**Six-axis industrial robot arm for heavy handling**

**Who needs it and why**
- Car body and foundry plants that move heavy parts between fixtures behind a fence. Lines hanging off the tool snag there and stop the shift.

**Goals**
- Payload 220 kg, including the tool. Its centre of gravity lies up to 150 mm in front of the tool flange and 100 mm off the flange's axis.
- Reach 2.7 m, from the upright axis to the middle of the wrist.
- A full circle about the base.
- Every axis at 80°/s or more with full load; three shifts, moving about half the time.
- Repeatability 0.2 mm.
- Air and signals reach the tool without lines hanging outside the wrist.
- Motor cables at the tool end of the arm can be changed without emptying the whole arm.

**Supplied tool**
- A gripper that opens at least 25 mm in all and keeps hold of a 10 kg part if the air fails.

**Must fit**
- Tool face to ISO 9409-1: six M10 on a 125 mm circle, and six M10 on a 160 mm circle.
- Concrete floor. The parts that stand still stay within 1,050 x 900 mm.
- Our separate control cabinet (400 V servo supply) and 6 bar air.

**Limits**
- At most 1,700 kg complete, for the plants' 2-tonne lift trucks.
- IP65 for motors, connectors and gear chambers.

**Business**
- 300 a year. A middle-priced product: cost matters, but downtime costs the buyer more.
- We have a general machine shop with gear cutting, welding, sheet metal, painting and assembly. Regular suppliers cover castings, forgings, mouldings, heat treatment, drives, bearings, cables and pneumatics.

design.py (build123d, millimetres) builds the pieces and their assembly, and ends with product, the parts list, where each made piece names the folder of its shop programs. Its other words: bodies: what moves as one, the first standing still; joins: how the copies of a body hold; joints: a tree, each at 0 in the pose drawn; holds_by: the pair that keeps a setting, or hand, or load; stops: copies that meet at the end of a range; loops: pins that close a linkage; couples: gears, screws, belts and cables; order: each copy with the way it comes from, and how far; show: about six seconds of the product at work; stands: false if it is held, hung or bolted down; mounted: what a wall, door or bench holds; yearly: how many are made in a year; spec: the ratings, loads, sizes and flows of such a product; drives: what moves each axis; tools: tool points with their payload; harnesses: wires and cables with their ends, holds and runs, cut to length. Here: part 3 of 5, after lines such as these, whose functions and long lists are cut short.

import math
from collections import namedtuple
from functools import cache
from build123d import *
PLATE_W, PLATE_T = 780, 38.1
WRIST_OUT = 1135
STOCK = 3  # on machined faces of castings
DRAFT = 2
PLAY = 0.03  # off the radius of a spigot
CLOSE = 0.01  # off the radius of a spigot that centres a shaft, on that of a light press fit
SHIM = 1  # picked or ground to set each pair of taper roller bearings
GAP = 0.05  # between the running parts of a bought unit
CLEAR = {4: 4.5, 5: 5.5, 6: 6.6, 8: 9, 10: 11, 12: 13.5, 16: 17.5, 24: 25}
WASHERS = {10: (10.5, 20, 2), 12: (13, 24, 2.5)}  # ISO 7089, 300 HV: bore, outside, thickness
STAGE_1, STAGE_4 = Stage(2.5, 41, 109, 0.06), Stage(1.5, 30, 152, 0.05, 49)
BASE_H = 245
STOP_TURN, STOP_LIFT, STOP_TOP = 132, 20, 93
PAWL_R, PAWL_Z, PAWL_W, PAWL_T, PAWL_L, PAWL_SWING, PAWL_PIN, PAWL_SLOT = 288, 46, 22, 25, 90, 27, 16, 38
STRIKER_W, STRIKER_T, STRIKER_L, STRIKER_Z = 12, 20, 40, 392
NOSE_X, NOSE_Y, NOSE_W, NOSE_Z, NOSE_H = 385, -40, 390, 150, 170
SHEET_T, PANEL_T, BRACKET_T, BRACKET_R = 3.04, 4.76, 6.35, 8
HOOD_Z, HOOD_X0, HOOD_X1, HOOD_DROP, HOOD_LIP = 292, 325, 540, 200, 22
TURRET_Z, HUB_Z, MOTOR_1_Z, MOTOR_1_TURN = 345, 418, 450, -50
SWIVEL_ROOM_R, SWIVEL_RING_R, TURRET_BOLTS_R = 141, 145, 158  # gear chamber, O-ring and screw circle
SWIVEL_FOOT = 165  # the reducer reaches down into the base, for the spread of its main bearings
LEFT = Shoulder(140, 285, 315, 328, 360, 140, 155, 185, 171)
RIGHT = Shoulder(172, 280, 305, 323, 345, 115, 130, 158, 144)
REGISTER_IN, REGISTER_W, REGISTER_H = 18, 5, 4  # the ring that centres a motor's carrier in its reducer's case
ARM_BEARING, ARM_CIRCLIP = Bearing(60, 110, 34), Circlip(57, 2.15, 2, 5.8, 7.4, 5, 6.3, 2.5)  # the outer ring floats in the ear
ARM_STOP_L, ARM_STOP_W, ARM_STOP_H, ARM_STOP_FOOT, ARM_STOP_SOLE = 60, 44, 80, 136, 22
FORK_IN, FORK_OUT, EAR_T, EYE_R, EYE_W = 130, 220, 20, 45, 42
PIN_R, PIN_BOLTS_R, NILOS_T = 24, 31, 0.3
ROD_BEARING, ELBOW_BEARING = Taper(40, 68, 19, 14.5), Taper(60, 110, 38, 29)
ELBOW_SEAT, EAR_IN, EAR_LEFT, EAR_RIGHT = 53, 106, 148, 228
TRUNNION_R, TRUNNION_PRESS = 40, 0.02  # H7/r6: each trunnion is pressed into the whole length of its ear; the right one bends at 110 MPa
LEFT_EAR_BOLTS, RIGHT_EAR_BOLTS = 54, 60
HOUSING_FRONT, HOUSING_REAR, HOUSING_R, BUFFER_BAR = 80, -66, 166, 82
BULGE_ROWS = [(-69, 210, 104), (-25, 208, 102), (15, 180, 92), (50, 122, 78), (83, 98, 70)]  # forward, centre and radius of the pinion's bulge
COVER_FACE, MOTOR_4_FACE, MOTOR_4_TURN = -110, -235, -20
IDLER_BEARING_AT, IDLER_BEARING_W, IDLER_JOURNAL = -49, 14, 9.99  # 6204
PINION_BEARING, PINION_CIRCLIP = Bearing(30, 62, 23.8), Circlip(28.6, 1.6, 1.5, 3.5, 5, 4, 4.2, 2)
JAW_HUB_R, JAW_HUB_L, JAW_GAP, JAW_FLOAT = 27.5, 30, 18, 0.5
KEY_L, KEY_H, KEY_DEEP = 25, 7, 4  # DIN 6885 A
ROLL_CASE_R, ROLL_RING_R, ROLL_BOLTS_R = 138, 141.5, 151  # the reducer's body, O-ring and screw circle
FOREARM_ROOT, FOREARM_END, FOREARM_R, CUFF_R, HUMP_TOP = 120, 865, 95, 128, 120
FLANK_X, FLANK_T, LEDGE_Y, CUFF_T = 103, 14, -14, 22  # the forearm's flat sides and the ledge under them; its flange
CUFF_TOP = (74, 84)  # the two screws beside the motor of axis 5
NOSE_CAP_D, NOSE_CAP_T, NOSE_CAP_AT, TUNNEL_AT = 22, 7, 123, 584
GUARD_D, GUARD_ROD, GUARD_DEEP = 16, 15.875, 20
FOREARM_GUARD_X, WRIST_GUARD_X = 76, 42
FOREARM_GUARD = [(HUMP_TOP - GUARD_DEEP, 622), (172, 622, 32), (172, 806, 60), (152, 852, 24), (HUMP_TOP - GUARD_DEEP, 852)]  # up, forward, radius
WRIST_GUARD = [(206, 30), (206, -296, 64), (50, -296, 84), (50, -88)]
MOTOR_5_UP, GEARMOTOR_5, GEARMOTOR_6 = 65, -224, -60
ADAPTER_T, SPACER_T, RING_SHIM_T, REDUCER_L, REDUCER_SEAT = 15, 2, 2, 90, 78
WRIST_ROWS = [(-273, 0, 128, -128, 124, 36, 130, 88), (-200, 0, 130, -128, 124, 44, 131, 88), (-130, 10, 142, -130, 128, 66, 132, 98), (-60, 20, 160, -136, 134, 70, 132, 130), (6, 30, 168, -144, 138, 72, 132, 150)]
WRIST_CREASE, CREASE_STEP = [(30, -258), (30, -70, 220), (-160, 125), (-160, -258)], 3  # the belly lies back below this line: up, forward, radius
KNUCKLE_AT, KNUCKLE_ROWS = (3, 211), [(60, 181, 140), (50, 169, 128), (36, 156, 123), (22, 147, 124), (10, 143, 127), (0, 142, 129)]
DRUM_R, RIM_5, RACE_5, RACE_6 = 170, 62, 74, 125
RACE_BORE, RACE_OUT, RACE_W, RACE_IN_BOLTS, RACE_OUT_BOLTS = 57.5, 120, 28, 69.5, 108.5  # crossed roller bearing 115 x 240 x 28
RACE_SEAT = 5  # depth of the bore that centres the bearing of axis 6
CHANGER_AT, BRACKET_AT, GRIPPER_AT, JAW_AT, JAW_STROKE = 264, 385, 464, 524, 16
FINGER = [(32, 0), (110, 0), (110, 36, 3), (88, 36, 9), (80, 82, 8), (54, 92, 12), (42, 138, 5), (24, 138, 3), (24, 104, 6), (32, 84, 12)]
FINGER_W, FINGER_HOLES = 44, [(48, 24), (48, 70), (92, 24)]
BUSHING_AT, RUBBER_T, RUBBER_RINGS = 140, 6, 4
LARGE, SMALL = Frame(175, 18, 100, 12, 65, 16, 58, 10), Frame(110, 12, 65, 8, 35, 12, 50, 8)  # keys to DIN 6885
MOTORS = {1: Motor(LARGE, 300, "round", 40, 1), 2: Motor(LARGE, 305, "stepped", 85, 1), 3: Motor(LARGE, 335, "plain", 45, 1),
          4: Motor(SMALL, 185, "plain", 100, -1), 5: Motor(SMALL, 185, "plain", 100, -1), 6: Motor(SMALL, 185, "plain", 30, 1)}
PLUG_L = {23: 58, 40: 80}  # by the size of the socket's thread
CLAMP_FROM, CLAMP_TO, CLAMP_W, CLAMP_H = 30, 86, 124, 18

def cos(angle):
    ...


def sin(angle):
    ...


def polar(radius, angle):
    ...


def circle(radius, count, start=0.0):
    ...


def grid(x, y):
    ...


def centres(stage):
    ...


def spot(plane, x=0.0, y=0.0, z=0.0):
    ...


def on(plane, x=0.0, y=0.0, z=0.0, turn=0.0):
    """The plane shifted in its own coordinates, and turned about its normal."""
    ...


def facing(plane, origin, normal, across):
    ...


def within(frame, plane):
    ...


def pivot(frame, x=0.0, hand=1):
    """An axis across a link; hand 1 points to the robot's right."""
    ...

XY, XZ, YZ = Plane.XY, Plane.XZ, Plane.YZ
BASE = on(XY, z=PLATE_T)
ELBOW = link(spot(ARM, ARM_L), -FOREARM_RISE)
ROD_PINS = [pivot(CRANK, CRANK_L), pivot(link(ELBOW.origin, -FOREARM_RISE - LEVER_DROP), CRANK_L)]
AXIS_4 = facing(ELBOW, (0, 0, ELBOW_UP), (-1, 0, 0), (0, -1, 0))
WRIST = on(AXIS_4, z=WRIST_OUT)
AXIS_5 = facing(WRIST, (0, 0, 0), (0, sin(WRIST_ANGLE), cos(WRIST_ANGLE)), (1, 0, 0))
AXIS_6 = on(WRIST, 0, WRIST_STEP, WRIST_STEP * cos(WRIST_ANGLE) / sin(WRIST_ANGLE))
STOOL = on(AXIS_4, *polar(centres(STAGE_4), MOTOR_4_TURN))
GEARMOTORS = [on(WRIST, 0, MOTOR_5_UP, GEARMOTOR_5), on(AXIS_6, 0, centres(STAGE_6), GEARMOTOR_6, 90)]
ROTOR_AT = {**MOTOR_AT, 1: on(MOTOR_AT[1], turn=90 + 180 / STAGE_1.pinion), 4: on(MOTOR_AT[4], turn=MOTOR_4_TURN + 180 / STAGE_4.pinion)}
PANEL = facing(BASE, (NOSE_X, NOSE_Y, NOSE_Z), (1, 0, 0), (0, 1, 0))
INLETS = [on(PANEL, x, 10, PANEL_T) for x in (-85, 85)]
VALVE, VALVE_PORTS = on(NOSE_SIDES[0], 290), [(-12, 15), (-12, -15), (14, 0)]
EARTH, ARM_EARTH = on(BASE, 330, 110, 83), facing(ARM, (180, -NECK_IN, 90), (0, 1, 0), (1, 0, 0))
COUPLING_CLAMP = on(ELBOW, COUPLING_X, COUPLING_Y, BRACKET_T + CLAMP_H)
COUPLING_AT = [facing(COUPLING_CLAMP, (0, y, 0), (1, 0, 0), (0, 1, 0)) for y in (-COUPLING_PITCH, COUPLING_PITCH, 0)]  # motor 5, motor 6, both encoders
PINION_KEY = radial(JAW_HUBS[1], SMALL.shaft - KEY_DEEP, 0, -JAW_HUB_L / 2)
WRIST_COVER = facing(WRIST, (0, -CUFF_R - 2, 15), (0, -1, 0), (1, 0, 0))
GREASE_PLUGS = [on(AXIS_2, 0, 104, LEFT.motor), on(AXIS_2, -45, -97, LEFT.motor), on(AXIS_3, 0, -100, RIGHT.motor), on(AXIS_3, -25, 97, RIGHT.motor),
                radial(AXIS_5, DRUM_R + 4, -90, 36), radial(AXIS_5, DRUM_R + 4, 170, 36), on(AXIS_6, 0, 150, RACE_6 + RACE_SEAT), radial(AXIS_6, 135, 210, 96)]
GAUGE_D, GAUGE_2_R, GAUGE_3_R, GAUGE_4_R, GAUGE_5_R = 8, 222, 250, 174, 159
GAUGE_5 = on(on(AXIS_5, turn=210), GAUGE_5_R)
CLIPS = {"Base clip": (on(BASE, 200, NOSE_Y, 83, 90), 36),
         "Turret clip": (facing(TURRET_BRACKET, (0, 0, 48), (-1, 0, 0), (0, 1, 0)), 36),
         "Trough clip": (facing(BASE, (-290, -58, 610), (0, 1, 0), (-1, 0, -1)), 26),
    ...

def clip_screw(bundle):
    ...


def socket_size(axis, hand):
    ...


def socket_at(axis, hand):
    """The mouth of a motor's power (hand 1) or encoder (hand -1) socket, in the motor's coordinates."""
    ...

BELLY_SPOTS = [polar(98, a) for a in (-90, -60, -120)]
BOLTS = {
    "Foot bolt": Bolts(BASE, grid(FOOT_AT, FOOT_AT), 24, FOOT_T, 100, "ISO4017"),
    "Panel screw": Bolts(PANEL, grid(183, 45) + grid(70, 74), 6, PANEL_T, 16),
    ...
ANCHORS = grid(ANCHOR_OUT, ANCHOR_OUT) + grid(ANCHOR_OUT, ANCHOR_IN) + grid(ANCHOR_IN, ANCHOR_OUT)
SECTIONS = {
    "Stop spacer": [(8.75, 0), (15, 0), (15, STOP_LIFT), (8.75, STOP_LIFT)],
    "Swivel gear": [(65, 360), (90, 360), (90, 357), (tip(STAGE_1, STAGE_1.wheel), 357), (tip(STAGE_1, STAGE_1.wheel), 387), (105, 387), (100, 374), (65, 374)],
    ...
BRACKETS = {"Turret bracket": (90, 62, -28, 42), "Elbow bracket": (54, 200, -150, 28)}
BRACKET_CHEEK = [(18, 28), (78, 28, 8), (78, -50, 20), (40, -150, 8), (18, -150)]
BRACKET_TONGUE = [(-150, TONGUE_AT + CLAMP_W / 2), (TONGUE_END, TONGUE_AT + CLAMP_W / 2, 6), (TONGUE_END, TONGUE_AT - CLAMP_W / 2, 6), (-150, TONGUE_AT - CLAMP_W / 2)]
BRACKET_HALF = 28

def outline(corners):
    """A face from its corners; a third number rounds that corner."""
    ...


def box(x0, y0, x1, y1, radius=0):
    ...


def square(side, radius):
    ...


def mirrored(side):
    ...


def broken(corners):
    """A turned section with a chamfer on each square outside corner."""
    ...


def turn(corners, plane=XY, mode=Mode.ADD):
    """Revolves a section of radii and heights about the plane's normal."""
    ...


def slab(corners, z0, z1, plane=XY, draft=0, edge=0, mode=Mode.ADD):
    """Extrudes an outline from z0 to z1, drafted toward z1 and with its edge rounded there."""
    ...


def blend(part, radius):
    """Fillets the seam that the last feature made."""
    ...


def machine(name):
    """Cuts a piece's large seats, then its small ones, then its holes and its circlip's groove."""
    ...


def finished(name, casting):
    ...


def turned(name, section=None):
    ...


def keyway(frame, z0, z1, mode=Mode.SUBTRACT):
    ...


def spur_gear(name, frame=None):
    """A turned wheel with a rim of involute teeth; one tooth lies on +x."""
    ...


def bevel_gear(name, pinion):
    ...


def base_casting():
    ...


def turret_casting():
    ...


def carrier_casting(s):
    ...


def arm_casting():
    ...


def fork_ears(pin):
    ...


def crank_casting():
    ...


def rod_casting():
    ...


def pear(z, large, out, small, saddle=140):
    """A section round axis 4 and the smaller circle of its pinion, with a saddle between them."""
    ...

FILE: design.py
@cache
def elbow_casting():
    barrel, stool, pin = (within(ELBOW, p) for p in (AXIS_4, STOOL, ROD_PINS[1]))
    rear = HOUSING_REAR - STOCK
    lever = [(-56, -30), (-20, -80, 40), (70, -74, 60), (150, -42, 120), (352, -100, 44), (384, -20, 44), (150, 150, 400), (58, 262, 150), (44, 335, 20), (-56, 335, 20)]
    with BuildPart() as cores:
        for pocket in ([(-36, 168, 8), (-36, 240, 8), (38, 232, 8), (74, 150, 6)], [(-36, 88, 8), (-36, 150, 8), (92, 128, 8), (112, 84, 8)]):
            slab(pocket, -240, -176, XZ, edge=5)
        slab([(92, -14, 10), (84, 62, 10), (128, 66, 10), (128, 130, 8), (184, 88, 10), (184, 8, 10)], -120, -196, XZ)
        turn([(0, -80), (143, -80), (143, -23), (ROLL_CASE_R + 2, -23), (ROLL_CASE_R + 2, 40), (ROLL_CASE_R - STOCK, 40), (ROLL_CASE_R - STOCK, 100), (0, 100)], barrel)
        turn([(0, -80), (81, -80), (81, -22, 5), (0, -20)], stool)
        turn(box(0, -170, TRUNNION_R - STOCK, 240), pivot(XY))
    with BuildPart() as housing:
        slab(lever, -FORK_IN, 1 - FORK_OUT, XZ, edge=7)
        slab([(110, 385), (FORK_OUT, 290, 120), (FORK_OUT + 1, 200), (260, 200), (260, 385)], -100, 200, YZ, mode=Mode.SUBTRACT)
        slab(box(-79, BUFFER_BAR, -40, 130), -135, 112, XZ)  # bar for the buffer
        turn(box(0, -210, HOUSING_R + 18, rear + 6), barrel, Mode.SUBTRACT)
        turn(box(0, HOUSING_FRONT + 2, HOUSING_R + 4, 110), barrel, Mode.SUBTRACT)
        loft([barrel.location * pear(z, HOUSING_R, out, radius) for z, out, radius in BULGE_ROWS])
        slab([(-70, 0), (62, 0), (62, 190), (-64, 190)], EAR_IN, EAR_LEFT - 4, XZ, edge=16)
        turn([(0, EAR_IN), (77, EAR_IN, 4), (74, EAR_LEFT + STOCK), (0, EAR_LEFT + STOCK)], XZ)
        blend(housing, 3)
        turn([(0, EAR_IN), (80, EAR_IN, 4), (82, 160), (77, EAR_RIGHT + STOCK), (0, EAR_RIGHT + STOCK)], pivot(XY))
        blend(housing, 10)
        slab(box(-54, 0, 58, 150), -EAR_IN, -FORK_IN - 2, XZ)
        slab(box(150, -11, 188, 11, 4), 40, HOUSING_FRONT - 2, barrel)  # zero lug of axis 4
        for hand in (1, -1):  # pads for the forearm's extra load
            slab(box(-78, hand * 105 - 20, 22, hand * 105 + 20, 6), 345, 448, edge=3)
            blend(housing, 4)
        add(cores.part, mode=Mode.SUBTRACT)
        slab([(120, -110), (150, -32, 20), (268, 16, 20), (280, 90), (420, 90), (420, -110)], -FORK_IN - EAR_T, EAR_T - FORK_OUT, XZ, mode=Mode.SUBTRACT)
        fork_ears(pin)
    return housing.part


@cache
def cover_casting():
    stool, front, back = within(AXIS_4, STOOL), HOUSING_REAR + STOCK, HOUSING_REAR - 14
    with BuildPart() as cover:
        loft([pear(back, HOUSING_R - 1, centres(STAGE_4), 103), pear(front, HOUSING_R, centres(STAGE_4), 104)])
        turn([(0, MOTOR_4_FACE + 10), (60, MOTOR_4_FACE + 10), (62, -150, 4), (68, -146, 4), (69, -112, 4), (77, -108, 4), (80, front), (0, front)], stool)
        blend(cover, 5)
        slab(square(SMALL.side + 4, 12), MOTOR_4_FACE - STOCK, MOTOR_4_FACE + 22, stool)
        slab([(x, y, 20) for x, y in circle(136, 8, 22.5)], back + 1, -108, draft=DRAFT, edge=3)
        turn([(0, COVER_FACE - STOCK), (116, COVER_FACE - STOCK), (117, -100), (0, -100)])
        # the upright plate for tool equipment, and its ribs
        slab([(-70, 95), (-8, 192, 10), (218, 192, 6), (218, 44, 10), (100, 44)], -108, -94)
        for angle, reach in ((42, 280), (75, 196)):
            slab([(120, -95), (reach, -95), (reach, -90), (HOUSING_R - 2, HOUSING_REAR - 2), (120, HOUSING_REAR - 2)], -5, 5, facing(on(XY, turn=angle), (0, 0, 0), (0, -1, 0), (1, 0, 0)))
        turn([(0, -50), (136, -50), (134, HOUSING_REAR - 2), (116, HOUSING_REAR - 2), (112, -86), (37, -86), (37, -120), (0, -120)], mode=Mode.SUBTRACT)
        turn([(0, -50), (28, -50), (28, -86), (20, -87), (20, -110), (46, -114), (44, -200), (31, -208), (31, -250), (0, -250)], stool, Mode.SUBTRACT)
    return cover.part


def hump_section(z, half, top, radius):
    return Pos(0, 0, z) * outline([(-half, -20), (half, -20), (half - 6, top, radius), (6 - half, top, radius)])


def wrist_section(plane, half, low, belly, shoulder, top, crown):
    """Round below, with a shoulder at each side and a flat top."""
    return plane * outline(mirrored([(half, low, belly), (half, shoulder, 70), (crown, top, 26)]))


@cache
def forearm_casting():
    root, end, flange = FOREARM_ROOT, FOREARM_END + STOCK, FOREARM_END - CUFF_T
    with BuildPart() as room:
        turn([(0, 80), (72, 80), (72, root + 35, 15), (FOREARM_R - 14, root + 60, 30), (FOREARM_R - 14, 400, 600), (CUFF_R - 12, 680, 600), (CUFF_R - 12, flange), (80, flange), (80, end + 5), (0, end + 5)], on(XY, turn=-90))
        for hand in (1, -1):
            inner = hand * (FLANK_X - FLANK_T)
            slab([(inner, 140), (inner, LEDGE_Y - 12, 20), (hand * 140, LEDGE_Y - 84), (hand * 140, 140)], 420, flange + 30, mode=Mode.SUBTRACT)  # the flank's wall runs on into the belly's
            turn([(0, 440), (8, 440), (18, 520), (18, 645), (0, 645)], on(XY, hand * CUFF_TOP[0], CUFF_TOP[1]), Mode.SUBTRACT)  # round the driver's tunnel
        slab(box(-86, 0, 86, 96, 8), 642, flange)
        slab(box(-58, 620, 58, end + 40, 24), 0, -160, XZ)  # the motor of axis 5 goes in and out by this slot
    with BuildPart() as forearm:
        turn([(0, root - STOCK), (124 - STOCK, root - STOCK), (124 - STOCK, root - 4 - STOCK), (132, root - 4 - STOCK), (132, root + 36, 5), (FOREARM_R, root + 40, 24),
              (FOREARM_R, 400, 600), (CUFF_R - 1, 680, 600), (CUFF_R - 1, flange + 4), (0, flange + 4)], on(XY, turn=-90))
        loft([hump_section(560, 66, 84, 30), hump_section(598, 100, HUMP_TOP, 8), hump_section(flange + 4, 100, HUMP_TOP, 8)], ruled=True)
        blend(forearm, 10)
        for hand in (1, -1):
            slab([(hand * 84, root + 20), (hand * 130, root + 20), (hand * 128, root + 52, 10), (hand * 103, root + 92, 100), (hand * 93, root + 260), (hand * 84, root + 260)], -5, 5, XZ)
            slab([(hand * FLANK_X, 140), (hand * FLANK_X, LEDGE_Y, 6), (hand * 135, LEDGE_Y), (hand * 135, 140)], 440, end, mode=Mode.SUBTRACT)
        extrude(wrist_section(on(XY, z=flange), *WRIST_ROWS[0][2:]), end - flange, dir=(0, 0, 1))
        slab(box(-110, HUMP_TOP, 110, 160), 500, end, mode=Mode.SUBTRACT)
        add(room.part, mode=Mode.SUBTRACT)
        with Locations(*[(x, y, root + 24) for x, y in BOLTS["Forearm screw"].spots]):
            Cylinder(14, 50, align=(Align.CENTER, Align.CENTER, Align.MIN), mode=Mode.SUBTRACT)
        slab([(-4, 680, 18), (34, 680, 18), (64, 835, 27), (-4, 835, 27)], -140, 140, YZ, mode=Mode.SUBTRACT)
        for hand in (1, -1):  # the tunnels' cast lead-ins
            turn(box(0, 440, 8, TUNNEL_AT), on(XY, hand * CUFF_TOP[0], CUFF_TOP[1]), Mode.SUBTRACT)
        slab(box(126, -9, GAUGE_4_R + 9, 9, 4), root, root + 20)  # zero lug of axis 4
        slab(box(-14, -12, 34, 12, 8), -34, 0, within(AXIS_4, CLIPS["Forearm clip"][0]))  # post for the cable clip
    return forearm.part


def wrist_skin(inset=0):
    drum = within(WRIST, AXIS_5)
    with BuildPart() as skin:
        loft([wrist_section(facing(XY, (0, 0, z), (0, -sin(tilt), cos(tilt)), (1, 0, 0)), half - inset, low + inset, belly - inset, *sizes) for z, tilt, half, low, belly, *sizes in WRIST_ROWS])
        turn(box(0, RIM_5 - 4, 260, 300), drum, Mode.SUBTRACT)
        turn([(0, inset - 146), (DRUM_R - inset, inset - 146, 138 - inset), (DRUM_R - inset, RIM_5 + STOCK), (0, RIM_5 + STOCK)], on(drum, turn=-90))
        blend(skin, 5)
    return skin.part


@cache
def wrist_housing_casting():
    drum, motor, lid = (within(WRIST, p) for p in (AXIS_5, GEARMOTORS[0], WRIST_COVER))
    rear = FOREARM_END - WRIST_OUT - STOCK
    with BuildPart() as passage:
        turn([(0, rear - 5), (80, rear - 5), (80, rear + 32, 8), (CUFF_R - 15, rear + 50, 15), (CUFF_R - 15, 120), (0, 120)], on(XY, turn=90))
        turn([(0, -128), (152, -128, 122), (152, 0), (0, 0)], on(drum, turn=90))
        slab(box(-200, -200, 200, 15 - CUFF_R + 3), -100, 200, mode=Mode.SUBTRACT)
        turn([(0, -20), (72, -20), (80, -10), (200, -10), (200, 200), (0, 200)], on(drum, turn=90), Mode.SUBTRACT)
        turn([(0, 30), (67, 30), (67, 118, 10), (48, 122), (48, 164, 10), (0, 164)], motor, Mode.SUBTRACT)
        slab(box(-140, -66, 140, 100), SPACER_T - STOCK, 32, motor, mode=Mode.SUBTRACT)
        slab(box(-140, -140, 140, -40), NOSE_CAP_AT - 20, 200, mode=Mode.SUBTRACT)
    with BuildPart() as relief:
        slab(WRIST_CREASE, -200, 200, YZ)
        add(wrist_skin(CREASE_STEP), mode=Mode.SUBTRACT)
    with BuildPart() as cores:
        turn([(0, -30), (53, -30), (53, 4), (145, 4, 10), (145, 80), (0, 80)], on(drum, turn=90))
        slab(square(SMALL.side + 6, 14), -80, SPACER_T - STOCK / 2, motor)
        turn([(0, -10), (54 - STOCK, -10), (54 - STOCK, REDUCER_SEAT - 1), (56, REDUCER_SEAT - 1), (56, 104), (38, 123), (38, 153, 6), (0, 153)], motor)
        for x, y in BELLY_SPOTS:  # seats of the belly's screws
            turn(box(0, rear + STOCK + CUFF_T, 13, rear + 60), on(XY, x, y))
            turn(box(0, NOSE_CAP_AT, NOSE_CAP_D / 2 + 1, 200), on(XY, x, y))  # and of the driver holes' caps
        turn(box(0, -45, 48, 10), lid)
    with BuildPart() as housing:
        add(wrist_skin())
        add(relief.part, mode=Mode.SUBTRACT)
        slab(box(-200, -200, 200, -CUFF_R - 1), -200, 250, mode=Mode.SUBTRACT)
        turn([(0, -40), (76, -40), (72, STOCK), (0, STOCK)], lid)
        for port in GREASE_PLUGS[4:6]:
            turn([(0, -12), (17, -12), (14, 0), (0, 0)], within(WRIST, port))
            blend(housing, 3)
        turn([(150, 42), (DRUM_R - 1, 42), (DRUM_R + 2, 45), (DRUM_R + 2, RIM_5 + STOCK), (150, RIM_5 + STOCK)], on(drum, turn=90))  # band round the rim
        add(passage.part, mode=Mode.SUBTRACT)
        add(cores.part, mode=Mode.SUBTRACT)
    return housing.part


def knuckle(wall=0):
    fan = within(AXIS_6, on(WRIST, 0, *KNUCKLE_AT))
    loft([facing(fan, (0, out * cos(a), -out * sin(a)), (0, sin(a), cos(a)), (0, -cos(a), sin(a))) * Face(Wire.make_circle(radius - wall)) for a, out, radius in KNUCKLE_ROWS])


@cache
def wrist_head_casting():
    dome, motor = on(within(AXIS_6, AXIS_5), turn=-90), within(AXIS_6, GEARMOTORS[1])
    foot, front = RACE_5 + RACE_W, RACE_6 + RACE_SEAT + STOCK
    with BuildPart() as passage:
        knuckle(14)
        slab(box(-108, -56, -30, 12, 12), 20, -110, XZ)
        turn(box(0, 0, 200, 132), dome, Mode.SUBTRACT)
        turn(box(0, 90, 48, 140), dome)
        turn(box(0, -60, 65, 200), motor, Mode.SUBTRACT)
        slab(square(SMALL.side + 6, 18), -60, 31, motor, mode=Mode.SUBTRACT)
        turn(box(0, 44, 200, 200), mode=Mode.SUBTRACT)
    with BuildPart() as barrel:
        turn([(0, 0), (63, 0), (63, 62, 3), (68, 66, 3), (68, 116, 10), (52, 150, 30), (46, front - GEARMOTOR_6), (0, front - GEARMOTOR_6)], motor)
        slab(square(SMALL.side + 4, 18), -STOCK, 29, motor)
        slab([(-60, 140), (60, 140), (60, 222, 10), (-60, 222, 10)], 10, 42, edge=4)  # lug for the guards
        for angle in (-85, -62, 62, 85):  # ribs along the gearmotor's barrel
            slab([(58, 24), (70, 30, 3), (73, 112, 6), (58, 134)], -4, 4, facing(on(motor, turn=angle), (0, 0, 0), (0, -1, 0), (1, 0, 0)))
    with BuildPart() as bosses:
        turn(box(0, foot - STOCK, 82, foot + 4), dome)
        slab(box(-34, -9, 9, 9, 4), foot + 3, 116, within(AXIS_6, GAUGE_5))  # zero lug of axis 5
        for block in (box(120, -38, 141, 16, 4), box(120, -8, 153, 8, 4)):  # pointer on the left side, and its pad
            slab(block, foot + 4, 121, within(AXIS_6, on(AXIS_5, turn=-5)))
        for hand in (1, -1):
            turn([(0, 0), (14, 0, 3), (17, 60), (0, 60)], on(XY, hand * WRIST_GUARD_X, WRIST_GUARD[-1][0], WRIST_GUARD[-1][1] - GUARD_DEEP))
        slab(box(-118, -66, -32, 22, 18), 26, -84, XZ, edge=3)  # hood for the motor cables
        slab([(60, -60), (115, -70), (115, -92), (96, -92), (60, -64)], -104, -66, YZ)  # post for the cable clip
        turn([(0, -16), (15, -16), (12, 0), (0, 0)], within(AXIS_6, GREASE_PLUGS[7]))
    with BuildPart() as cores:
        slab(square(SMALL.side + 12, 12), -80, -STOCK, motor)
        turn([(0, 30), (53, 30), (53, 68), (99 - STOCK, 68), (99 - STOCK, 140), (0, 140)])
        turn([(0, -10), (54 - STOCK, -10), (54 - STOCK, REDUCER_SEAT - 1), (55.5, REDUCER_SEAT - 1), (55.5, 111, 4), (37, 113), (37, 165, 3), (0, 165)], motor)
    with BuildPart() as head:
        knuckle()
        turn([(0, foot + 2), (145, foot + 2), (144, 112, 4), (0, 112)], dome)
        turn([(0, RACE_6 - 10), (132, RACE_6 - 10, 3), (132, front), (0, front)], on(XY, turn=-90))
        blend(head, 5)
        add(bosses.part)
        add(barrel.part)
        add(passage.part, mode=Mode.SUBTRACT)
        add(cores.part, mode=Mode.SUBTRACT)
    return head.part


# ================================================================ made pieces
def make_floor_plate():
    with BuildPart() as plate:
        slab(square(PLATE_W, 6), 0, PLATE_T)
        machine("Floor plate")
    return plate.part


def make_base():
    return finished("Base", base_casting())


def make_turret():
    return finished("Turret", turret_casting())


def make_upper_arm():
    return finished("Upper arm", arm_casting())


def make_crank():
    return finished("Crank", crank_casting())

def make_rod():
    return finished("Rod", rod_casting())


def make_elbow_housing():
    return finished("Elbow housing", elbow_casting())


def make_gear_cover():
    return finished("Gear cover", cover_casting())


def make_forearm():
    return finished("Forearm", forearm_casting())


def make_wrist_housing():
    return finished("Wrist housing", wrist_housing_casting())


def make_wrist_head():
    return finished("Wrist head", wrist_head_casting())


def motor_carrier(name, s):
    with BuildPart() as carrier:
        add(carrier_casting(s))
        turn(broken(SECTIONS[name]), mode=Mode.INTERSECT)
        machine(name)
    return carrier.part


def make_left_carrier():
    return motor_carrier("Left carrier", LEFT)


def make_right_carrier():
    return motor_carrier("Right carrier", RIGHT)


def make_swivel_gear():
    return spur_gear("Swivel gear")


def make_swivel_pinion():
    return spur_gear("Swivel pinion", LARGE)


def make_roll_gear():
    return spur_gear("Roll gear")


def make_roll_pinion():
    with BuildPart() as pinion:
        add(spur_gear("Roll pinion"))
        with BuildSketch(within(ROTOR_AT[4], PINION_KEY)):
            SlotOverall(KEY_L, SMALL.key)
        extrude(amount=KEY_H, mode=Mode.SUBTRACT)
    return pinion.part


def make_roll_idler():
    return spur_gear("Roll idler")


def make_idler_pin():
    return turned("Idler pin")


def make_twist_gear():
    return spur_gear("Twist gear")


def make_twist_pinion():
    return spur_gear("Twist pinion")


def make_bevel_ring():
    return bevel_gear("Bevel ring", False)


def make_bevel_pinion():
    return bevel_gear("Bevel pinion", True)


def make_stop_spacer():
    return turned("Stop spacer")


def make_swivel_sleeve():
    return turned("Swivel sleeve")


def make_hub_cover():
    return turned("Hub cover")


def make_stub_axle():
    return turned("Stub axle")


def make_rod_pin():
    return turned("Rod pin")


def make_pin_cap():
    return turned("Pin cap")


def make_left_trunnion():
    return turned("Left trunnion")


def make_right_trunnion():
    return turned("Right trunnion")


def make_roll_sleeve():
    return turned("Roll sleeve")


def make_entry_tube():
    return turned("Entry tube")


def make_bearing_ring():
    return turned("Bearing ring")


def make_wrist_sleeve():
    return turned("Wrist sleeve")


def make_output_body():
    return turned("Output body")


def make_tool_flange():
    return turned("Tool flange")


def make_flange_drum():
    return turned("Flange drum")


def make_tool_adapter():
    return turned("Tool adapter")


def make_tool_bracket():
    return turned("Tool bracket")


def make_connector_panel():
    with BuildPart() as panel:
        with BuildSketch():
            RectangleRounded(NOSE_W - 4, NOSE_H - 2, 14)
            with Locations(*BOLTS["Panel screw"].spots):
                Circle(CLEAR[6] / 2, mode=Mode.SUBTRACT)
            with Locations(*[tuple(within(PANEL, p).origin)[:2] for p in INLETS]):
                RectangleRounded(112, 36, 3, mode=Mode.SUBTRACT)  # cut-out for a size 24 B heavy-duty housing
        extrude(amount=PANEL_T)
        machine("Connector panel")
    return panel.part


def hood_cheek():
    """A side of the hood: along x, and down from its top."""
    return [(HOOD_X0, 2 * SHEET_T), (HOOD_X0, HOOD_DROP, 8), (HOOD_X0 + 85, HOOD_DROP, 8), (HOOD_X0 + 85, HOOD_LIP, 12), (HOOD_X1 - 10, HOOD_LIP, 4), (HOOD_X1 - 10, 2 * SHEET_T)]


def make_connector_hood():
    half, t = NOSE_W / 2, SHEET_T
    with BuildPart() as hood:
        slab([(-half - t, -3 * t), (-half - t, 0, 2 * t), (half + t, 0, 2 * t), (half + t, -3 * t), (half, -3 * t), (half, -t, t), (-half, -t, t), (-half, -3 * t)], HOOD_X0, HOOD_X1 - 10, YZ)
        for hand in (1, -1):
            slab([(c[0], -c[1], *c[2:]) for c in hood_cheek()], hand * half, hand * (half + t), XZ)
        slab([(HOOD_X1 - 12, 0), (HOOD_X1, 0, 2 * t), (HOOD_X1, -HOOD_LIP), (HOOD_X1 - t, -HOOD_LIP), (HOOD_X1 - t, -t, t), (HOOD_X1 - 12, -t)], 8 - half, half - 8, XZ)
        for x, z in BOLTS["Left hood screw"].spots:
            turn(box(0, -NOSE_W, 4, NOSE_W), on(XZ, x, NOSE_Z + z - HOOD_Z), Mode.SUBTRACT)
    return hood.part


def angle_bracket(name, cheek=None):
    foot, high, y0, y1 = BRACKETS[name]
    t, r = BRACKET_T, BRACKET_R
    with BuildPart() as bracket:
        slab([(0, 0, r + t), (foot, 0), (foot, t), (t, t, r), (t, 30), (0, 30)], -BRACKET_HALF, BRACKET_HALF, XZ)
        if cheek:
            slab([(0, 30), (0, high, r + t), (cheek[0][0], high), (cheek[0][0], high - t), (t, high - t, r), (t, 30)], -y0, -y1, XZ)
            slab(cheek, high - t, high)
            slab(BRACKET_TONGUE, 0, t, YZ)
        else:
            slab([(y0, 30), (y1, 30), (y1, high, 8), (y0, high, 8)], 0, t, YZ)
        with Locations(*[(x, y, t) for x, y in BOLTS[name + " screw"].spots]):
            Hole(CLEAR[6] / 2, t)
        machine(name)
    return bracket.part


def make_turret_bracket():
    return angle_bracket("Turret bracket")


def make_elbow_bracket():
    return angle_bracket("Elbow bracket", BRACKET_CHEEK)


STOP_OUTLINE = [(252, -84, 8), (296, -98, 8), (316, 0, 200), (296, 98, 8), (252, 84, 8), (268, 0, 200)]
INDEX_OUTLINE = [(264, -76, 5), (296, -80, 5), (312, 0, 150), (296, 80, 5), (264, 76, 5), (276, 0, 150)]
ARM_STOP_OUTLINE = mirrored([(ARM_STOP_FOOT / 2, 0), (ARM_STOP_FOOT / 2, ARM_STOP_SOLE, 3), (ARM_STOP_W / 2, ARM_STOP_SOLE, 10), (ARM_STOP_W / 2, ARM_STOP_H, 2)])
STRIKER_OUTLINE = mirrored([(STRIKER_W / 2, -38 - STRIKER_L, 2), (STRIKER_W / 2 + STRIKER_L * sin(PAWL_SWING) / cos(PAWL_SWING), -38, 10), (56, -38, 8), (56, 36, 6)])


def pawl_outline():
    """A finger with two shoulders; tipped over, one of them lies flat on the end of the block's slot."""
    shoulder = [(half, (PAWL_SLOT - half * cos(PAWL_SWING)) / sin(PAWL_SWING), radius) for half, radius in ((27, 3), (PAWL_W / 2, 10))]
    return mirrored([(15, -15, 13), *shoulder, (PAWL_W / 2, PAWL_L, 4)])


def make_stop_block():
    with BuildPart() as block:
        slab(STOP_OUTLINE, STOP_LIFT, STOP_TOP)
        with BuildSketch(on(XY, PAWL_R, 0, STOP_LIFT)):
            Rectangle(PAWL_T + 1, 2 * PAWL_SLOT)
        extrude(amount=STOP_TOP, mode=Mode.SUBTRACT)
        machine("Stop block")
    return block.part


def make_stop_pawl():
    with BuildPart() as pawl:
        slab(pawl_outline(), 0, PAWL_T)
        machine("Stop pawl")
    return pawl.part


def make_striker():
    with BuildPart() as striker:
        slab(STRIKER_OUTLINE, 0, STRIKER_T)
        machine("Striker")
    return striker.part


def make_elbow_shim():
    with BuildPart() as shim:
        with BuildSketch():
            Circle(72)
            Circle(40.5, mode=Mode.SUBTRACT)
            with PolarLocations(RIGHT_EAR_BOLTS, 12):
                Circle(CLEAR[10] / 2, mode=Mode.SUBTRACT)
        extrude(amount=SHIM)
    return shim.part


def make_ring_shim():
    with BuildPart() as shim:
        with BuildSketch():
            Circle(82)
            Circle(RACE_BORE + 0.5, mode=Mode.SUBTRACT)
            with Locations(*BOLTS["Bend inner screw"].spots):
                Circle(CLEAR[8] / 2, mode=Mode.SUBTRACT)
        extrude(amount=RING_SHIM_T)
    return shim.part


def make_coupling_clamp():
    tail = PLUG_L[23]
    with BuildPart() as shell:
        slab(box(CLAMP_FROM, -CLAMP_W / 2, CLAMP_TO, CLAMP_W / 2, 6), -CLAMP_H, -0.5)  # the halves stay 1 mm apart, so that the screws squeeze
        for plane, cable in zip(COUPLING_AT, (7.5, 7.5, 13.6)):
            turn([(0, 0), (12, 0), (12, 36), (13, 37), (13, tail - 8), (9, tail), (9, tail + 8), (cable / 2, tail + 12), (cable / 2, CLAMP_TO - 4), (cable / 2 + 2, CLAMP_TO), (0, CLAMP_TO)], within(COUPLING_CLAMP, plane), Mode.SUBTRACT)
        with Locations(*BOLTS["Coupling clamp screw"].spots):
            Hole(CLEAR[6] / 2)
    return shell.part


def make_clamp_plate():
    """The steel cover that spreads the screws' force over the coupling clamp"""
    with BuildPart() as plate:
        slab(box(CLAMP_FROM, -CLAMP_W / 2, CLAMP_TO, CLAMP_W / 2, 6), 0, PANEL_T)
        with Locations(*[(x, y, PANEL_T) for x, y in BOLTS["Coupling clamp screw"].spots]):
            Hole(CLEAR[6] / 2)
    return plate.part


def make_arm_stop():
    with BuildPart() as stop:
        slab(ARM_STOP_OUTLINE, -ARM_STOP_L / 2, ARM_STOP_L / 2, YZ)
        machine("Arm stop")
    return stop.part


def make_index_plate():
    with BuildPart() as plate:
        slab(INDEX_OUTLINE, STOP_LIFT, BOLTS["Index screw"].grip)
        machine("Index plate")
    return plate.part


def make_wrist_cover():
    with BuildPart() as cover:
        with BuildSketch():
            Circle(70)
            with Locations(*BOLTS["Wrist cover screw"].spots):
                Circle(CLEAR[5] / 2, mode=Mode.SUBTRACT)
        extrude(amount=SHEET_T)
    return cover.part


def make_adapter_plate():
    with BuildPart() as plate:
        slab(square(SMALL.side, 14), -ADAPTER_T, 0)
        machine("Adapter plate")
    return plate.part


def make_mesh_spacer():
    with BuildPart() as spacer:
        with BuildSketch():
            Circle(56.5)
            with Locations(*circle(60, 4, 45)):
                Circle(14)
            Circle(54.2, mode=Mode.SUBTRACT)
            with Locations(*BOLTS["Bend motor screw"].spots):
                Circle(CLEAR[8] / 2, mode=Mode.SUBTRACT)
        extrude(amount=SPACER_T)
    return spacer.part


def guard(corners):
    with BuildPart() as rod:
        with BuildLine(YZ) as path:
            FilletPolyline(*[c[:2] for c in corners], radius=[c[2] for c in corners[1:-1]])
        with BuildSketch(Plane((0, *corners[0]), z_dir=Vector(0, *corners[1][:2]) - Vector(0, *corners[0]))):
            Circle(GUARD_ROD / 2)
        sweep(path=path.wire())
    return rod.part


def make_forearm_guard():
    return guard(FOREARM_GUARD)


def make_wrist_guard():
    return guard(WRIST_GUARD)


def make_bushing_shell():
    with BuildPart() as shell:
        turn([(33, 136), (41, 136), (42.7, 140), (42.7, 167), (59, 167), (59, 171), (35, 171), (33, 164), (37, 164), (37, 140), (33, 140)])
        slab(box(-3, 34, 3, 38), BUSHING_AT, BUSHING_AT + RUBBER_RINGS * RUBBER_T)
        slab(box(-70, -70, 70, 0.2), 130, 180, mode=Mode.SUBTRACT)
        with Locations(*[(x, y, 171) for x, y in BOLTS["Bushing screw"].spots[:2]]):
            Hole(CLEAR[4] / 2, 4)
    return shell.part


def make_bushing_ring():
    with BuildPart() as ring:
        with BuildSketch():
            Circle(37)
            with Locations(*circle(25, 8, 22.5)):
                Circle(4, mode=Mode.SUBTRACT)
            with Locations((0, 36), (0, -36)):
                Rectangle(6, 4, mode=Mode.SUBTRACT)
            Circle(8, mode=Mode.SUBTRACT)
        extrude(amount=RUBBER_T)
    return ring.part


def make_finger():
    with BuildPart() as finger:
        slab(FINGER, -FINGER_W / 2, FINGER_W / 2, XZ)
        machine("Finger")
    return finger.part


# ================================================================ bought units
def motor_rooms(motor):
    """Radius of the stator's bore in the housing, and the heights where stator, brake and encoder end."""
    return round(motor.frame.side * 0.41), -round(motor.length * 0.6), -round(motor.length * 0.76), 10 - motor.length


def make_motor_housing(axis):
    motor = MOTORS[axis]
    f, (bore, stator, brake, encoder) = motor.frame, motor_rooms(motor)

    def octagon(half):
        flat = round(half * 0.56)
        return [(x, y, 3) for x, y in ((half, -flat), (half, flat), (flat, half), (-flat, half), (-half, flat), (-half, -flat), (-flat, -half), (flat, -half))]

    cap = {"round": 22, "stepped": 62, "plain": 10}[motor.cap] - motor.length
    with BuildPart() as sockets:
        for hand in (1, -1):
            socket, r = socket_at(axis, hand), socket_size(axis, hand) / 2
            slab(square(2 * r + 3, 5), -32, 0, socket)
            slab(box(socket.origin.X - r - 1.5, f.side / 2 - 2, socket.origin.X + r + 1.5, socket.origin.Y), spot(socket, z=-31).Z, spot(socket, z=-5).Z)
            turn(box(0, 0, r, 10), socket)  # M23 x 1 or M40 x 1.5
    with BuildPart() as housing:
        slab(octagon(f.side / 2), -f.flange, stator)
        slab(octagon(f.side / 2 - 1.5), stator, stator - 2)
        slab(octagon(f.side / 2), stator - 2, cap)
        with Locations(*circle(f.bolts, 4, 45)):
            Cylinder(f.screw + 1, 2 * motor.length, mode=Mode.SUBTRACT)
        if motor.cap == "round":
            turn([(0, cap), (f.side / 2 + 2, cap), (f.side / 2 + 2, -motor.length, 5), (0, -motor.length)])
        else:
            slab(octagon(f.side / 2 - 9), cap, -motor.length, edge=2.5)
        slab(square(f.side, f.side / 9), -f.flange, 0)
        turn(box(0, 0, f.spigot - CLOSE, 4))
        with Locations(*circle(f.bolts, 4, 45)):
            Hole(CLEAR[f.screw] / 2, f.flange)
        with Locations(*[(x, y, -motor.length) for x, y in circle(f.side * 0.38, 4, 45)]):
            Cylinder(4, 6)  # heads of the cover screws
        add(sockets.part)
        turn([(0, 5), (f.shaft + 4 + GAP, 5), (f.shaft + 4 + GAP, -f.flange), (bore, -f.flange), (bore, brake), (bore * 0.6, brake), (bore * 0.6, encoder), (0, encoder)], mode=Mode.SUBTRACT)
    return housing.part


def make_motor_stator(axis):
    bore, stator, _, _ = motor_rooms(MOTORS[axis])
    return turned("", box(bore * 0.6 + 1, stator + 4, bore, -MOTORS[axis].frame.flange - 4))


def make_motor_brake(axis):
    bore, stator, brake, _ = motor_rooms(MOTORS[axis])
    return turned("", box(MOTORS[axis].frame.shaft + GAP, brake, bore, stator))


def make_motor_encoder(axis):
    bore, _, brake, encoder = motor_rooms(MOTORS[axis])
    return turned("", box(6 + GAP, encoder + 4, bore * 0.6, brake))


def make_motor_rotor(axis):
    f, (bore, stator, brake, encoder) = MOTORS[axis].frame, motor_rooms(MOTORS[axis])
    with BuildPart() as rotor:
        turn([(0, encoder + 6), (6, encoder + 6), (6, brake + 1), (f.shaft, brake + 1), (f.shaft, stator + GAP), (bore * 0.6, stator + GAP), (bore * 0.6, -f.flange - GAP),
              (f.shaft + 4, -f.flange - GAP), (f.shaft + 4, 6), (f.shaft, 6), (f.shaft, f.shaft_l - 1), (f.shaft - 1, f.shaft_l), (0, f.shaft_l)])
        keyway(f, 10, f.shaft_l - 4, Mode.ADD)
        machine(f"Motor {axis} rotor")
    return rotor.part


def groove(radius, z, sense):
    """Corners of a face groove for a 3 mm O-ring, outward, in a face that looks along sense."""
    return [(radius - 2, z), (radius - 2, z - sense * 2.4), (radius + 2, z - sense * 2.4), (radius + 2, z)]


def unit_part(name, section, frame=None, face=0.0, sense=1):
    """A part of a bought reducer; with a frame, it has the keyed bore for a motor whose flange lies at face."""
    with BuildPart() as part:
        turn(section)
        machine(name)
        if frame:
            turn(box(0, face, frame.shaft, face + sense * (frame.shaft_l + 2)), mode=Mode.SUBTRACT)
            keyway(frame, face, face + sense * frame.shaft_l)
    return part.part


def race(radius, z0, z1, gap=0.0):
    """The main bearing's track between a reducer's carrier and its case, upward."""
    return [(radius + gap, z0), (radius + gap, z0 + 15 - gap), (radius + 4 + gap, z0 + 15 - gap), (radius + 4 + gap, z1 - 15 + gap), (radius + gap, z1 - 15 + gap), (radius + gap, z1)]


def make_swivel_reducer():
    case = [(182 - PLAY, SWIVEL_FOOT), (182 - PLAY, BASE_H), (222, BASE_H), (222, 334), (186, 334), (186, 338), *race(172 - PLAY, SWIVEL_FOOT, 338, GAP)[::-1]]
    carrier = [*race(172 - PLAY, SWIVEL_FOOT, 338), (172 - PLAY, TURRET_Z), *groove(SWIVEL_RING_R, TURRET_Z, 1)[::-1], *race(68, 215, TURRET_Z, GAP)[::-1], (78, 215), (110, SWIVEL_FOOT, 20)]
    hollow = [(60, 215), *race(68, 215, TURRET_Z), (68, 347), (90 - PLAY, 347), (90 - PLAY, 360), (60, 360)]
    return unit_part("Swivel reducer case", case), unit_part("Swivel reducer carrier", carrier), unit_part("Swivel reducer input", hollow)


def make_shoulder_reducer(side, s):
    track, start = s.r_case - 22, s.out + 42
    case = [(s.r_case - PLAY - 3, start), (s.r_case - PLAY, start + 3), (s.r_case - PLAY, s.seat), (s.r_flange - 0.5, s.seat), (s.r_flange - 0.5, s.case), *groove(s.r_case - 4, s.case, 1)[::-1],
            (s.r_case - REGISTER_IN, s.case), (s.r_case - REGISTER_IN, s.case - 5), *race(track, start, s.case - 5, GAP)[::-1]]
    carrier = [(0, s.out), (s.r_out - PLAY, s.out), (s.r_out - PLAY, start - 3), (track, start - 3), *race(track, start, s.case - 5), *race(25, start, s.case - 5, GAP)[::-1], (0, start)]
    shaft = [(0, start + 1), (25, start + 1), *race(25, start, s.case - 5)[1:], (25, s.motor - 8), (24, s.motor - 6), (0, s.motor - 6)]
    return unit_part(side + " reducer case", case), unit_part(side + " reducer carrier", carrier), unit_part("", shaft, LARGE, s.motor, -1)


def make_roll_reducer():
    seat, out = HOUSING_FRONT, FOREARM_ROOT
    case = [(ROLL_CASE_R - PLAY, -18), (ROLL_CASE_R - PLAY, seat), *groove(ROLL_RING_R, seat, -1), (163, seat), (163, seat + 14), (160, seat + 15), (160, seat + 19), (163, seat + 20), (162, out - 6), *race(124 - PLAY, -18, out - 6, GAP)[::-1]]
    carrier = [*race(124 - PLAY, -18, out - 6), (124 - PLAY, out), (50, out), (50, out - 10), (44, out - 10), (44, out - 18), (52 + GAP, out - 18), *race(52, -18, out - 20, GAP)[::-1]]
    hollow = [(44, -32), (70 - PLAY, -32), (70 - PLAY, -20), (52, -20), *race(52, -18, out - 20), (44, out - 20)]
    return unit_part("Roll reducer case", case), unit_part("Roll reducer carrier", carrier), unit_part("Roll reducer input", hollow)


def make_wrist_reducer():
    case = [(54 - PLAY, 0), (54 - PLAY, 80), (53, 81), *race(47, 44, 81, GAP)[::-1], (18 + GAP, 44), *race(18, 0, 42, GAP)[:0:-1], (18 + GAP, -5), (SMALL.spigot - 0.01, -5), (SMALL.spigot - 0.01, 0)]  # its pilot shares the adapter's bore with the motor's
    carrier = [(0, 45), (47, 45), *race(47, 44, 81)[1:], (47, 82), (50, 82), (50, REDUCER_L), (20, REDUCER_L), (20, REDUCER_L - 5), (0, REDUCER_L - 5)]
    shaft = [(0, -9), (18, -9), *race(18, 0, 42), (18, 44), (0, 44)]
    return unit_part("Wrist reducer case", case), unit_part("Wrist reducer carrier", carrier), unit_part("", shaft, SMALL, -ADAPTER_T)


def make_cross_roller():
    def vee(gap):
        return [(88 + 20 * gap, 0), (88 + gap, 7), (95 + gap, RACE_W / 2), (88 + gap, RACE_W - 7), (88 + 20 * gap, RACE_W)]

    return turned("Cross roller outer ring", [(RACE_OUT - PLAY, 0), (RACE_OUT - PLAY, RACE_W), *vee(GAP)[::-1]]), turned("Cross roller inner ring", [(RACE_BORE, 0), *vee(0), (RACE_BORE, RACE_W)])


def make_taper_bearing(b):
    """Cup, with its back on z = 0, and cone with its rollers."""
    small, large = b.outside / 2 - b.cup * 0.42, b.outside / 2 - b.cup * 0.15
    cup = [(small, 0), (b.outside / 2, 0), (b.outside / 2, b.cup), (large, b.cup)]
    cone = [(b.bore / 2, 1), (small + 0.27 - GAP, 1), (large - GAP, b.cup), (b.bore * 0.66, b.cup + 1), (b.bore * 0.66, b.width), (b.bore / 2, b.width)]
    return turned("", cup), turned("", cone)


def make_ball_bearing(bore, outside, width):
    def track(gap):
        r = (bore + outside) / 4 + gap
        return [(r - 2, 0), (r - 2, width / 2 - 4), (r + 2, width / 2), (r - 2, width / 2 + 4), (r - 2, width)]

    return turned("", [(outside / 2, 0), (outside / 2, width), *track(GAP)[::-1]]), turned("", [(bore / 2, 0), *track(0), (bore / 2, width)])


def make_nilos_ring(b):
    """Clamped against the cone; its rim runs on the face of the cup."""
    rim, top = b.outside / 2 - 1, b.width + NILOS_T
    return unit_part("", [(b.bore / 2, b.width), (rim - NILOS_T, b.width), (rim - NILOS_T, b.cup + GAP), (rim, b.cup + GAP), (rim, top), (b.bore / 2, top)])


def make_lip_seal(shaft, outside, width):
    r, rim = shaft / 2, outside / 2
    return unit_part("", [(r + 1.5, 0), (rim - 0.6, 0), (rim, 0.6), (rim, width - 0.6), (rim - 0.6, width), (rim - 2.5, width), (rim - 2.5, 2.2), (r + 3, 2.2), (r + 3, width - 0.5), (r + 1.5, width - 0.5), (r, width * 0.7)])


def make_end_cap(outside, width=10):
    rim = outside / 2
    return unit_part("", [(rim - 2.5, 0), (rim - 0.6, 0), (rim, 0.6), (rim, width - 0.6), (rim - 0.6, width), (0, width), (0, width - 2), (rim - 2.5, width - 2)])


def make_circlip(c):
    inner, across = c.groove / 2, (c.gap + c.lug_w) / 2
    with BuildPart() as ring:
        with BuildSketch() as flat:
            with Locations((0, 0.2 * c.back)):
                Circle(inner + 0.8 * c.back)
            with Locations((-across, -0.6 * inner), (across, -0.6 * inner)):
                Rectangle(c.lug_w, inner + c.lug, align=(Align.CENTER, Align.MAX))
            Circle(inner + c.lug, mode=Mode.INTERSECT)
            Circle(inner, mode=Mode.SUBTRACT)
            Rectangle(c.gap, inner + 2 * c.lug, align=(Align.CENTER, Align.MAX), mode=Mode.SUBTRACT)
            fillet(flat.vertices(), 0.15 * c.back)
            down = math.sqrt((inner + c.lug - c.hole) ** 2 - across**2)
            with Locations((-across, -down), (across, -down)):
                Circle(c.hole / 2, mode=Mode.SUBTRACT)
        extrude(amount=c.thickness)
    return ring.part


def make_bore_circlip(c):
    outer, across = c.groove / 2, (c.gap + c.lug_w) / 2
    with BuildPart() as ring:
        with BuildSketch() as flat:
            Circle(outer + 1)
            with Locations((0, -0.2 * c.back)):
                Circle(outer - 0.8 * c.back, mode=Mode.SUBTRACT)
            Rectangle(c.gap + 2 * c.lug_w, outer, align=(Align.CENTER, Align.MAX))
            Circle(outer, mode=Mode.INTERSECT)
            Circle(outer - c.lug, mode=Mode.SUBTRACT)
            Rectangle(c.gap, outer + 1, align=(Align.CENTER, Align.MAX), mode=Mode.SUBTRACT)
            fillet(flat.vertices(), 0.15 * c.back)
            down = math.sqrt((outer - c.lug + c.hole) ** 2 - across**2)
            with Locations((-across, -down), (across, -down)):
                Circle(c.hole / 2, mode=Mode.SUBTRACT)
        extrude(amount=c.thickness)
    return ring.part


def make_key():
    with BuildPart() as key:
        with BuildSketch():
            SlotOverall(KEY_L, SMALL.key)
        extrude(amount=KEY_H)
        chamfer(key.edges().filter_by(Axis.Z, reverse=True), 0.3)
    return key.part


def claws(count, start, bore):
    """The jaws of a coupling's hub, or the lobes of its spider."""
    with BuildSketch() as sketch:
        with PolarLocations(0, count, start):
            add(outline([polar(r, a) for r, a in ((10, -11.25), (30, -11.25), (30, 11.25), (10, 11.25))]))
        Circle(JAW_HUB_R, mode=Mode.INTERSECT)
        Circle(bore, mode=Mode.SUBTRACT)
    return sketch.sketch


def make_coupling_hub():
    with BuildPart() as hub:
        turn(box(SMALL.shaft, -JAW_HUB_L, JAW_HUB_R, 0))
        keyway(SMALL, -JAW_HUB_L, 0)
        extrude(claws(4, 22.5, 17), JAW_GAP - 2, dir=(0, 0, 1))
        machine("Coupling hub")
    return hub.part


def make_coupling_spider():
    with BuildPart() as spider:
        turn(box(13.5, 0, 16.5, JAW_GAP - 2 * JAW_FLOAT))
        extrude(claws(8, 0, 15), JAW_GAP - 2 * JAW_FLOAT, dir=(0, 0, 1))
    return spider.part


def make_o_ring(radius):
    with BuildPart() as ring:
        Torus(radius, 1.5)
    return ring.part


@cache
def make_screw(kind, m, length):
    head = {4: 7, 5: 8.5, 6: 10, 8: 13, 10: 16, 12: 18, 16: 24, 24: 36}[m]
    key = {4: 3, 5: 4, 6: 5, 8: 6, 10: 8, 12: 10, 16: 14, 24: 36}[m]
    shank = [(0, -length), (m / 2 - 0.6, -length), (m / 2, 0.6 - length), (m / 2, 0)]
    top, key = {"ISO4762": (m, key), "ISO7380": (0.55 * m, key - 1), "ISO4026": (0, m / 2), "ISO4017": (15, key)}[kind]
    crown = {"ISO4762": [(head / 2, 0), (head / 2, 0.9 * m), (head / 2 - 0.09 * m, m)], "ISO7380": [(head / 2 + 0.3, 0), (head / 2 + 0.3, 0.2 * m), (0.42 * m, top)]}.get(kind, [])
    with BuildPart() as screw:
        turn([*shank, *crown, (0, top if crown else 0)])
        if kind == "ISO4017":
            slab(circle(key / 2 / cos(30), 6), 0, top)
        else:
            slab(circle(key / 2 / cos(30), 6), top - 0.45 * m, top, mode=Mode.SUBTRACT)
    return screw.part


def make_anchor():
    # Stud, washer and nut; the 125 mm that are bonded into the concrete are left off
    with BuildPart() as anchor:
        turn([(0, 0), (8, 0), (8, PLATE_T), (20, PLATE_T), (20, PLATE_T + 4), (8, PLATE_T + 4), (8, PLATE_T + 46), (6, PLATE_T + 48), (0, PLATE_T + 48)])
        slab(circle(12 / cos(30), 6), PLATE_T + 4, PLATE_T + 19)
    return anchor.part


@cache
def make_clip(bundle):
    with BuildPart() as clip:
        turn(box(bundle / 2, -8, bundle / 2 + 2.8, 8), on(XZ, 0, bundle / 2 + 3))
        slab(box(-4, -7.5, clip_screw(bundle) + 8, 7.5, 3), 0, 2)
        with Locations((clip_screw(bundle), 0, 2)):
            Hole(3.2, 2)
    return clip.part


def make_motor_plug(size):
    r, length = size / 2, PLUG_L[size]
    return unit_part("", [(r, 0), (r + 2.5, 0), (r + 2.5, 18), (r + 0.5, 20), (r + 0.5, 36), (r + 1.5, 37), (r + 1.5, length - 8), (r - 2.5, length), (0, length), (0, 10), (r, 10)])


def make_cable_coupling():
    r, length = 23 / 2, PLUG_L[23]
    return unit_part("", [(0, -length), (r - 2.5, -length), (r + 1.5, 8 - length), (r + 1.5, -37), (r + 0.5, -36), (r + 0.5, -6), (r + 1.5, -5), (r + 1.5, 0), (r, 0), (r, 10), (0, 10)])  # M23 x 1


def make_inlet():
    with BuildPart() as inlet:
        slab(box(-70, -22, 70, 22, 4), 0, 5)
        slab(box(-58, -21, 58, 21, 4), 5, 30)
        slab(box(-54, -17, 54, 17, 2), -12, 0)
        slab(box(-54, -17, 54, 17, 2), 16, 30, mode=Mode.SUBTRACT)
        with Locations(*grid(65, 16)):
            Hole(CLEAR[4] / 2)
    return inlet.part


def make_valve():
    with BuildPart() as valve:
        slab(box(-28, -62, 28, 112, 4), 0, 66, edge=2)
        slab(box(-16, -40, 16, 40, 4), 66, 78, edge=2)
        for x, y in VALVE_PORTS:
            turn(box(0, -34, 7, 0), on(XY, x, y))  # two working ports, push-in 8, and the coil's gland
        for z in (24, 50):
            turn(box(0, -48, 7, -28), on(YZ, 98, z))  # supply and exhaust, push-in 8
        machine("Valve")
    return valve.part


def make_buffer(name, length, width, height):
    with BuildPart() as buffer:
        slab(box(-length / 2, -width / 2, length / 2, width / 2, 5), 0, height, edge=3)
        machine(name)
    return buffer.part


def make_elbow_fitting(thread, reach):
    with BuildPart() as fitting:
        turn([(0, -reach), (thread / 2, -reach), (thread / 2, 0), (9, 0), (9, 5), (6.5, 5), (6.5, 22, 3), (0, 22)])
        turn(box(0, 0, 6, 22), on(YZ, 0, 14))
    return fitting.part


def make_sensor_socket():
    with BuildPart() as socket:
        turn([(0, -10), (10, -10), (10, 0), (6, 0), (6, 14), (0, 14)])  # M20 x 1.5 and M12 x 1
        slab(circle(12 / cos(30), 6), 0, 4)
    return socket.part


def make_sensor_plug():
    with BuildPart() as plug:
        turn([(6, 5), (7.5, 5), (7.5, 32, 3), (0, 32), (0, 14), (6, 14)])
        turn(box(0, 0, 5, 24), on(YZ, 0, 24))
    return plug.part


def make_gripper_body():
    with BuildPart() as body:
        slab(box(-42, -116, 42, 116, 5), GRIPPER_AT, JAW_AT - 4)
        slab([(-18, JAW_AT), (-18, JAW_AT - 14), (-23, JAW_AT - 14), (-23, JAW_AT - 26), (23, JAW_AT - 26), (23, JAW_AT - 14), (18, JAW_AT - 14), (18, JAW_AT)], -112, 112, XZ, mode=Mode.SUBTRACT)
        slab(box(-23, -24, 23, 24), JAW_AT - 26, JAW_AT - 4)
        for hand in (1, -1):  # sensor rails and the guides of the spring-loaded pusher
            slab(box(hand * 42, -20, hand * 54, 20, 2), GRIPPER_AT + 2, JAW_AT + 20)
            slab(box(hand * 26, -22, hand * 56, 22, 4), JAW_AT + 20, JAW_AT + 62)
            for y in (11, -11):
                turn(box(0, JAW_AT + 62, 6, JAW_AT + 84), on(XY, hand * 42, y))
        machine("Gripper body")
    return body.part


def make_gripper_jaw():
    with BuildPart() as jaw:
        neck, foot = 18 - GAP, 23 - GAP
        slab([(-neck, 0), (-neck, -14 - GAP), (-foot, -14 - GAP), (-foot, GAP - 26), (foot, GAP - 26), (foot, -14 - GAP), (neck, -14 - GAP), (neck, 0)], 24 + JAW_STROKE, 112, YZ)
        machine("Gripper jaw")
    return jaw.part


def screws(name):
    b = BOLTS[name]
    return [on(b.plane, x, y, b.grip + b.washer).location * make_screw(b.kind, b.m, b.length) for x, y in b.spots]


def washers(name):
    b = BOLTS[name]
    bore, outside, thickness = WASHERS[b.m]
    return each([on(b.plane, x, y) for x, y in b.spots], unit_part("", box(bore / 2, 0, outside / 2, thickness)), b.grip)


def clip(name):
    return CLIPS[name][0].location * make_clip(CLIPS[name][1])


def each(planes, piece, z=0.0):
    return [on(plane, z=z).location * piece for plane in planes]


if __name__ == "__main__":
    swivel_reducer, roll_reducer, wrist_reducer = make_swivel_reducer(), make_roll_reducer(), make_wrist_reducer()
    left_reducer, right_reducer = make_shoulder_reducer("Left", LEFT), make_shoulder_reducer("Right", RIGHT)
    cross_roller, ball_bearing, idler_bearing = make_cross_roller(), make_ball_bearing(*PINION_BEARING), make_ball_bearing(20, 47, IDLER_BEARING_W)
    rod_bearing, elbow_bearing, arm_bearing = make_taper_bearing(ROD_BEARING), make_taper_bearing(ELBOW_BEARING), make_ball_bearing(*ARM_BEARING)
    end_washer = unit_part("", box(4.2, 0, 12.5, 3))
    races = [on(AXIS_5, z=RACE_5), on(AXIS_6, z=RACE_6)]
    assembly = Compound(children=[
        make_floor_plate(),  # Floor plate-1
        *each([on(XY, x, y) for x, y in ANCHORS], make_anchor()),  # Anchor
        BASE.location * make_base(),  # Base-1
        PANEL.location * make_connector_panel(),  # Connector panel-1
        INLETS[0].location * make_inlet(),  # Power inlet-1
        INLETS[1].location * make_inlet(),  # Signal inlet-1
        on(BASE, 0, NOSE_Y, HOOD_Z).location * make_connector_hood(),  # Connector hood-1
        *each([EARTH, ARM_EARTH], unit_part("", box(3.2, 0, 5.5, 0.7))),  # Earth lock washer
        VALVE.location * make_valve(),  # Valve-1
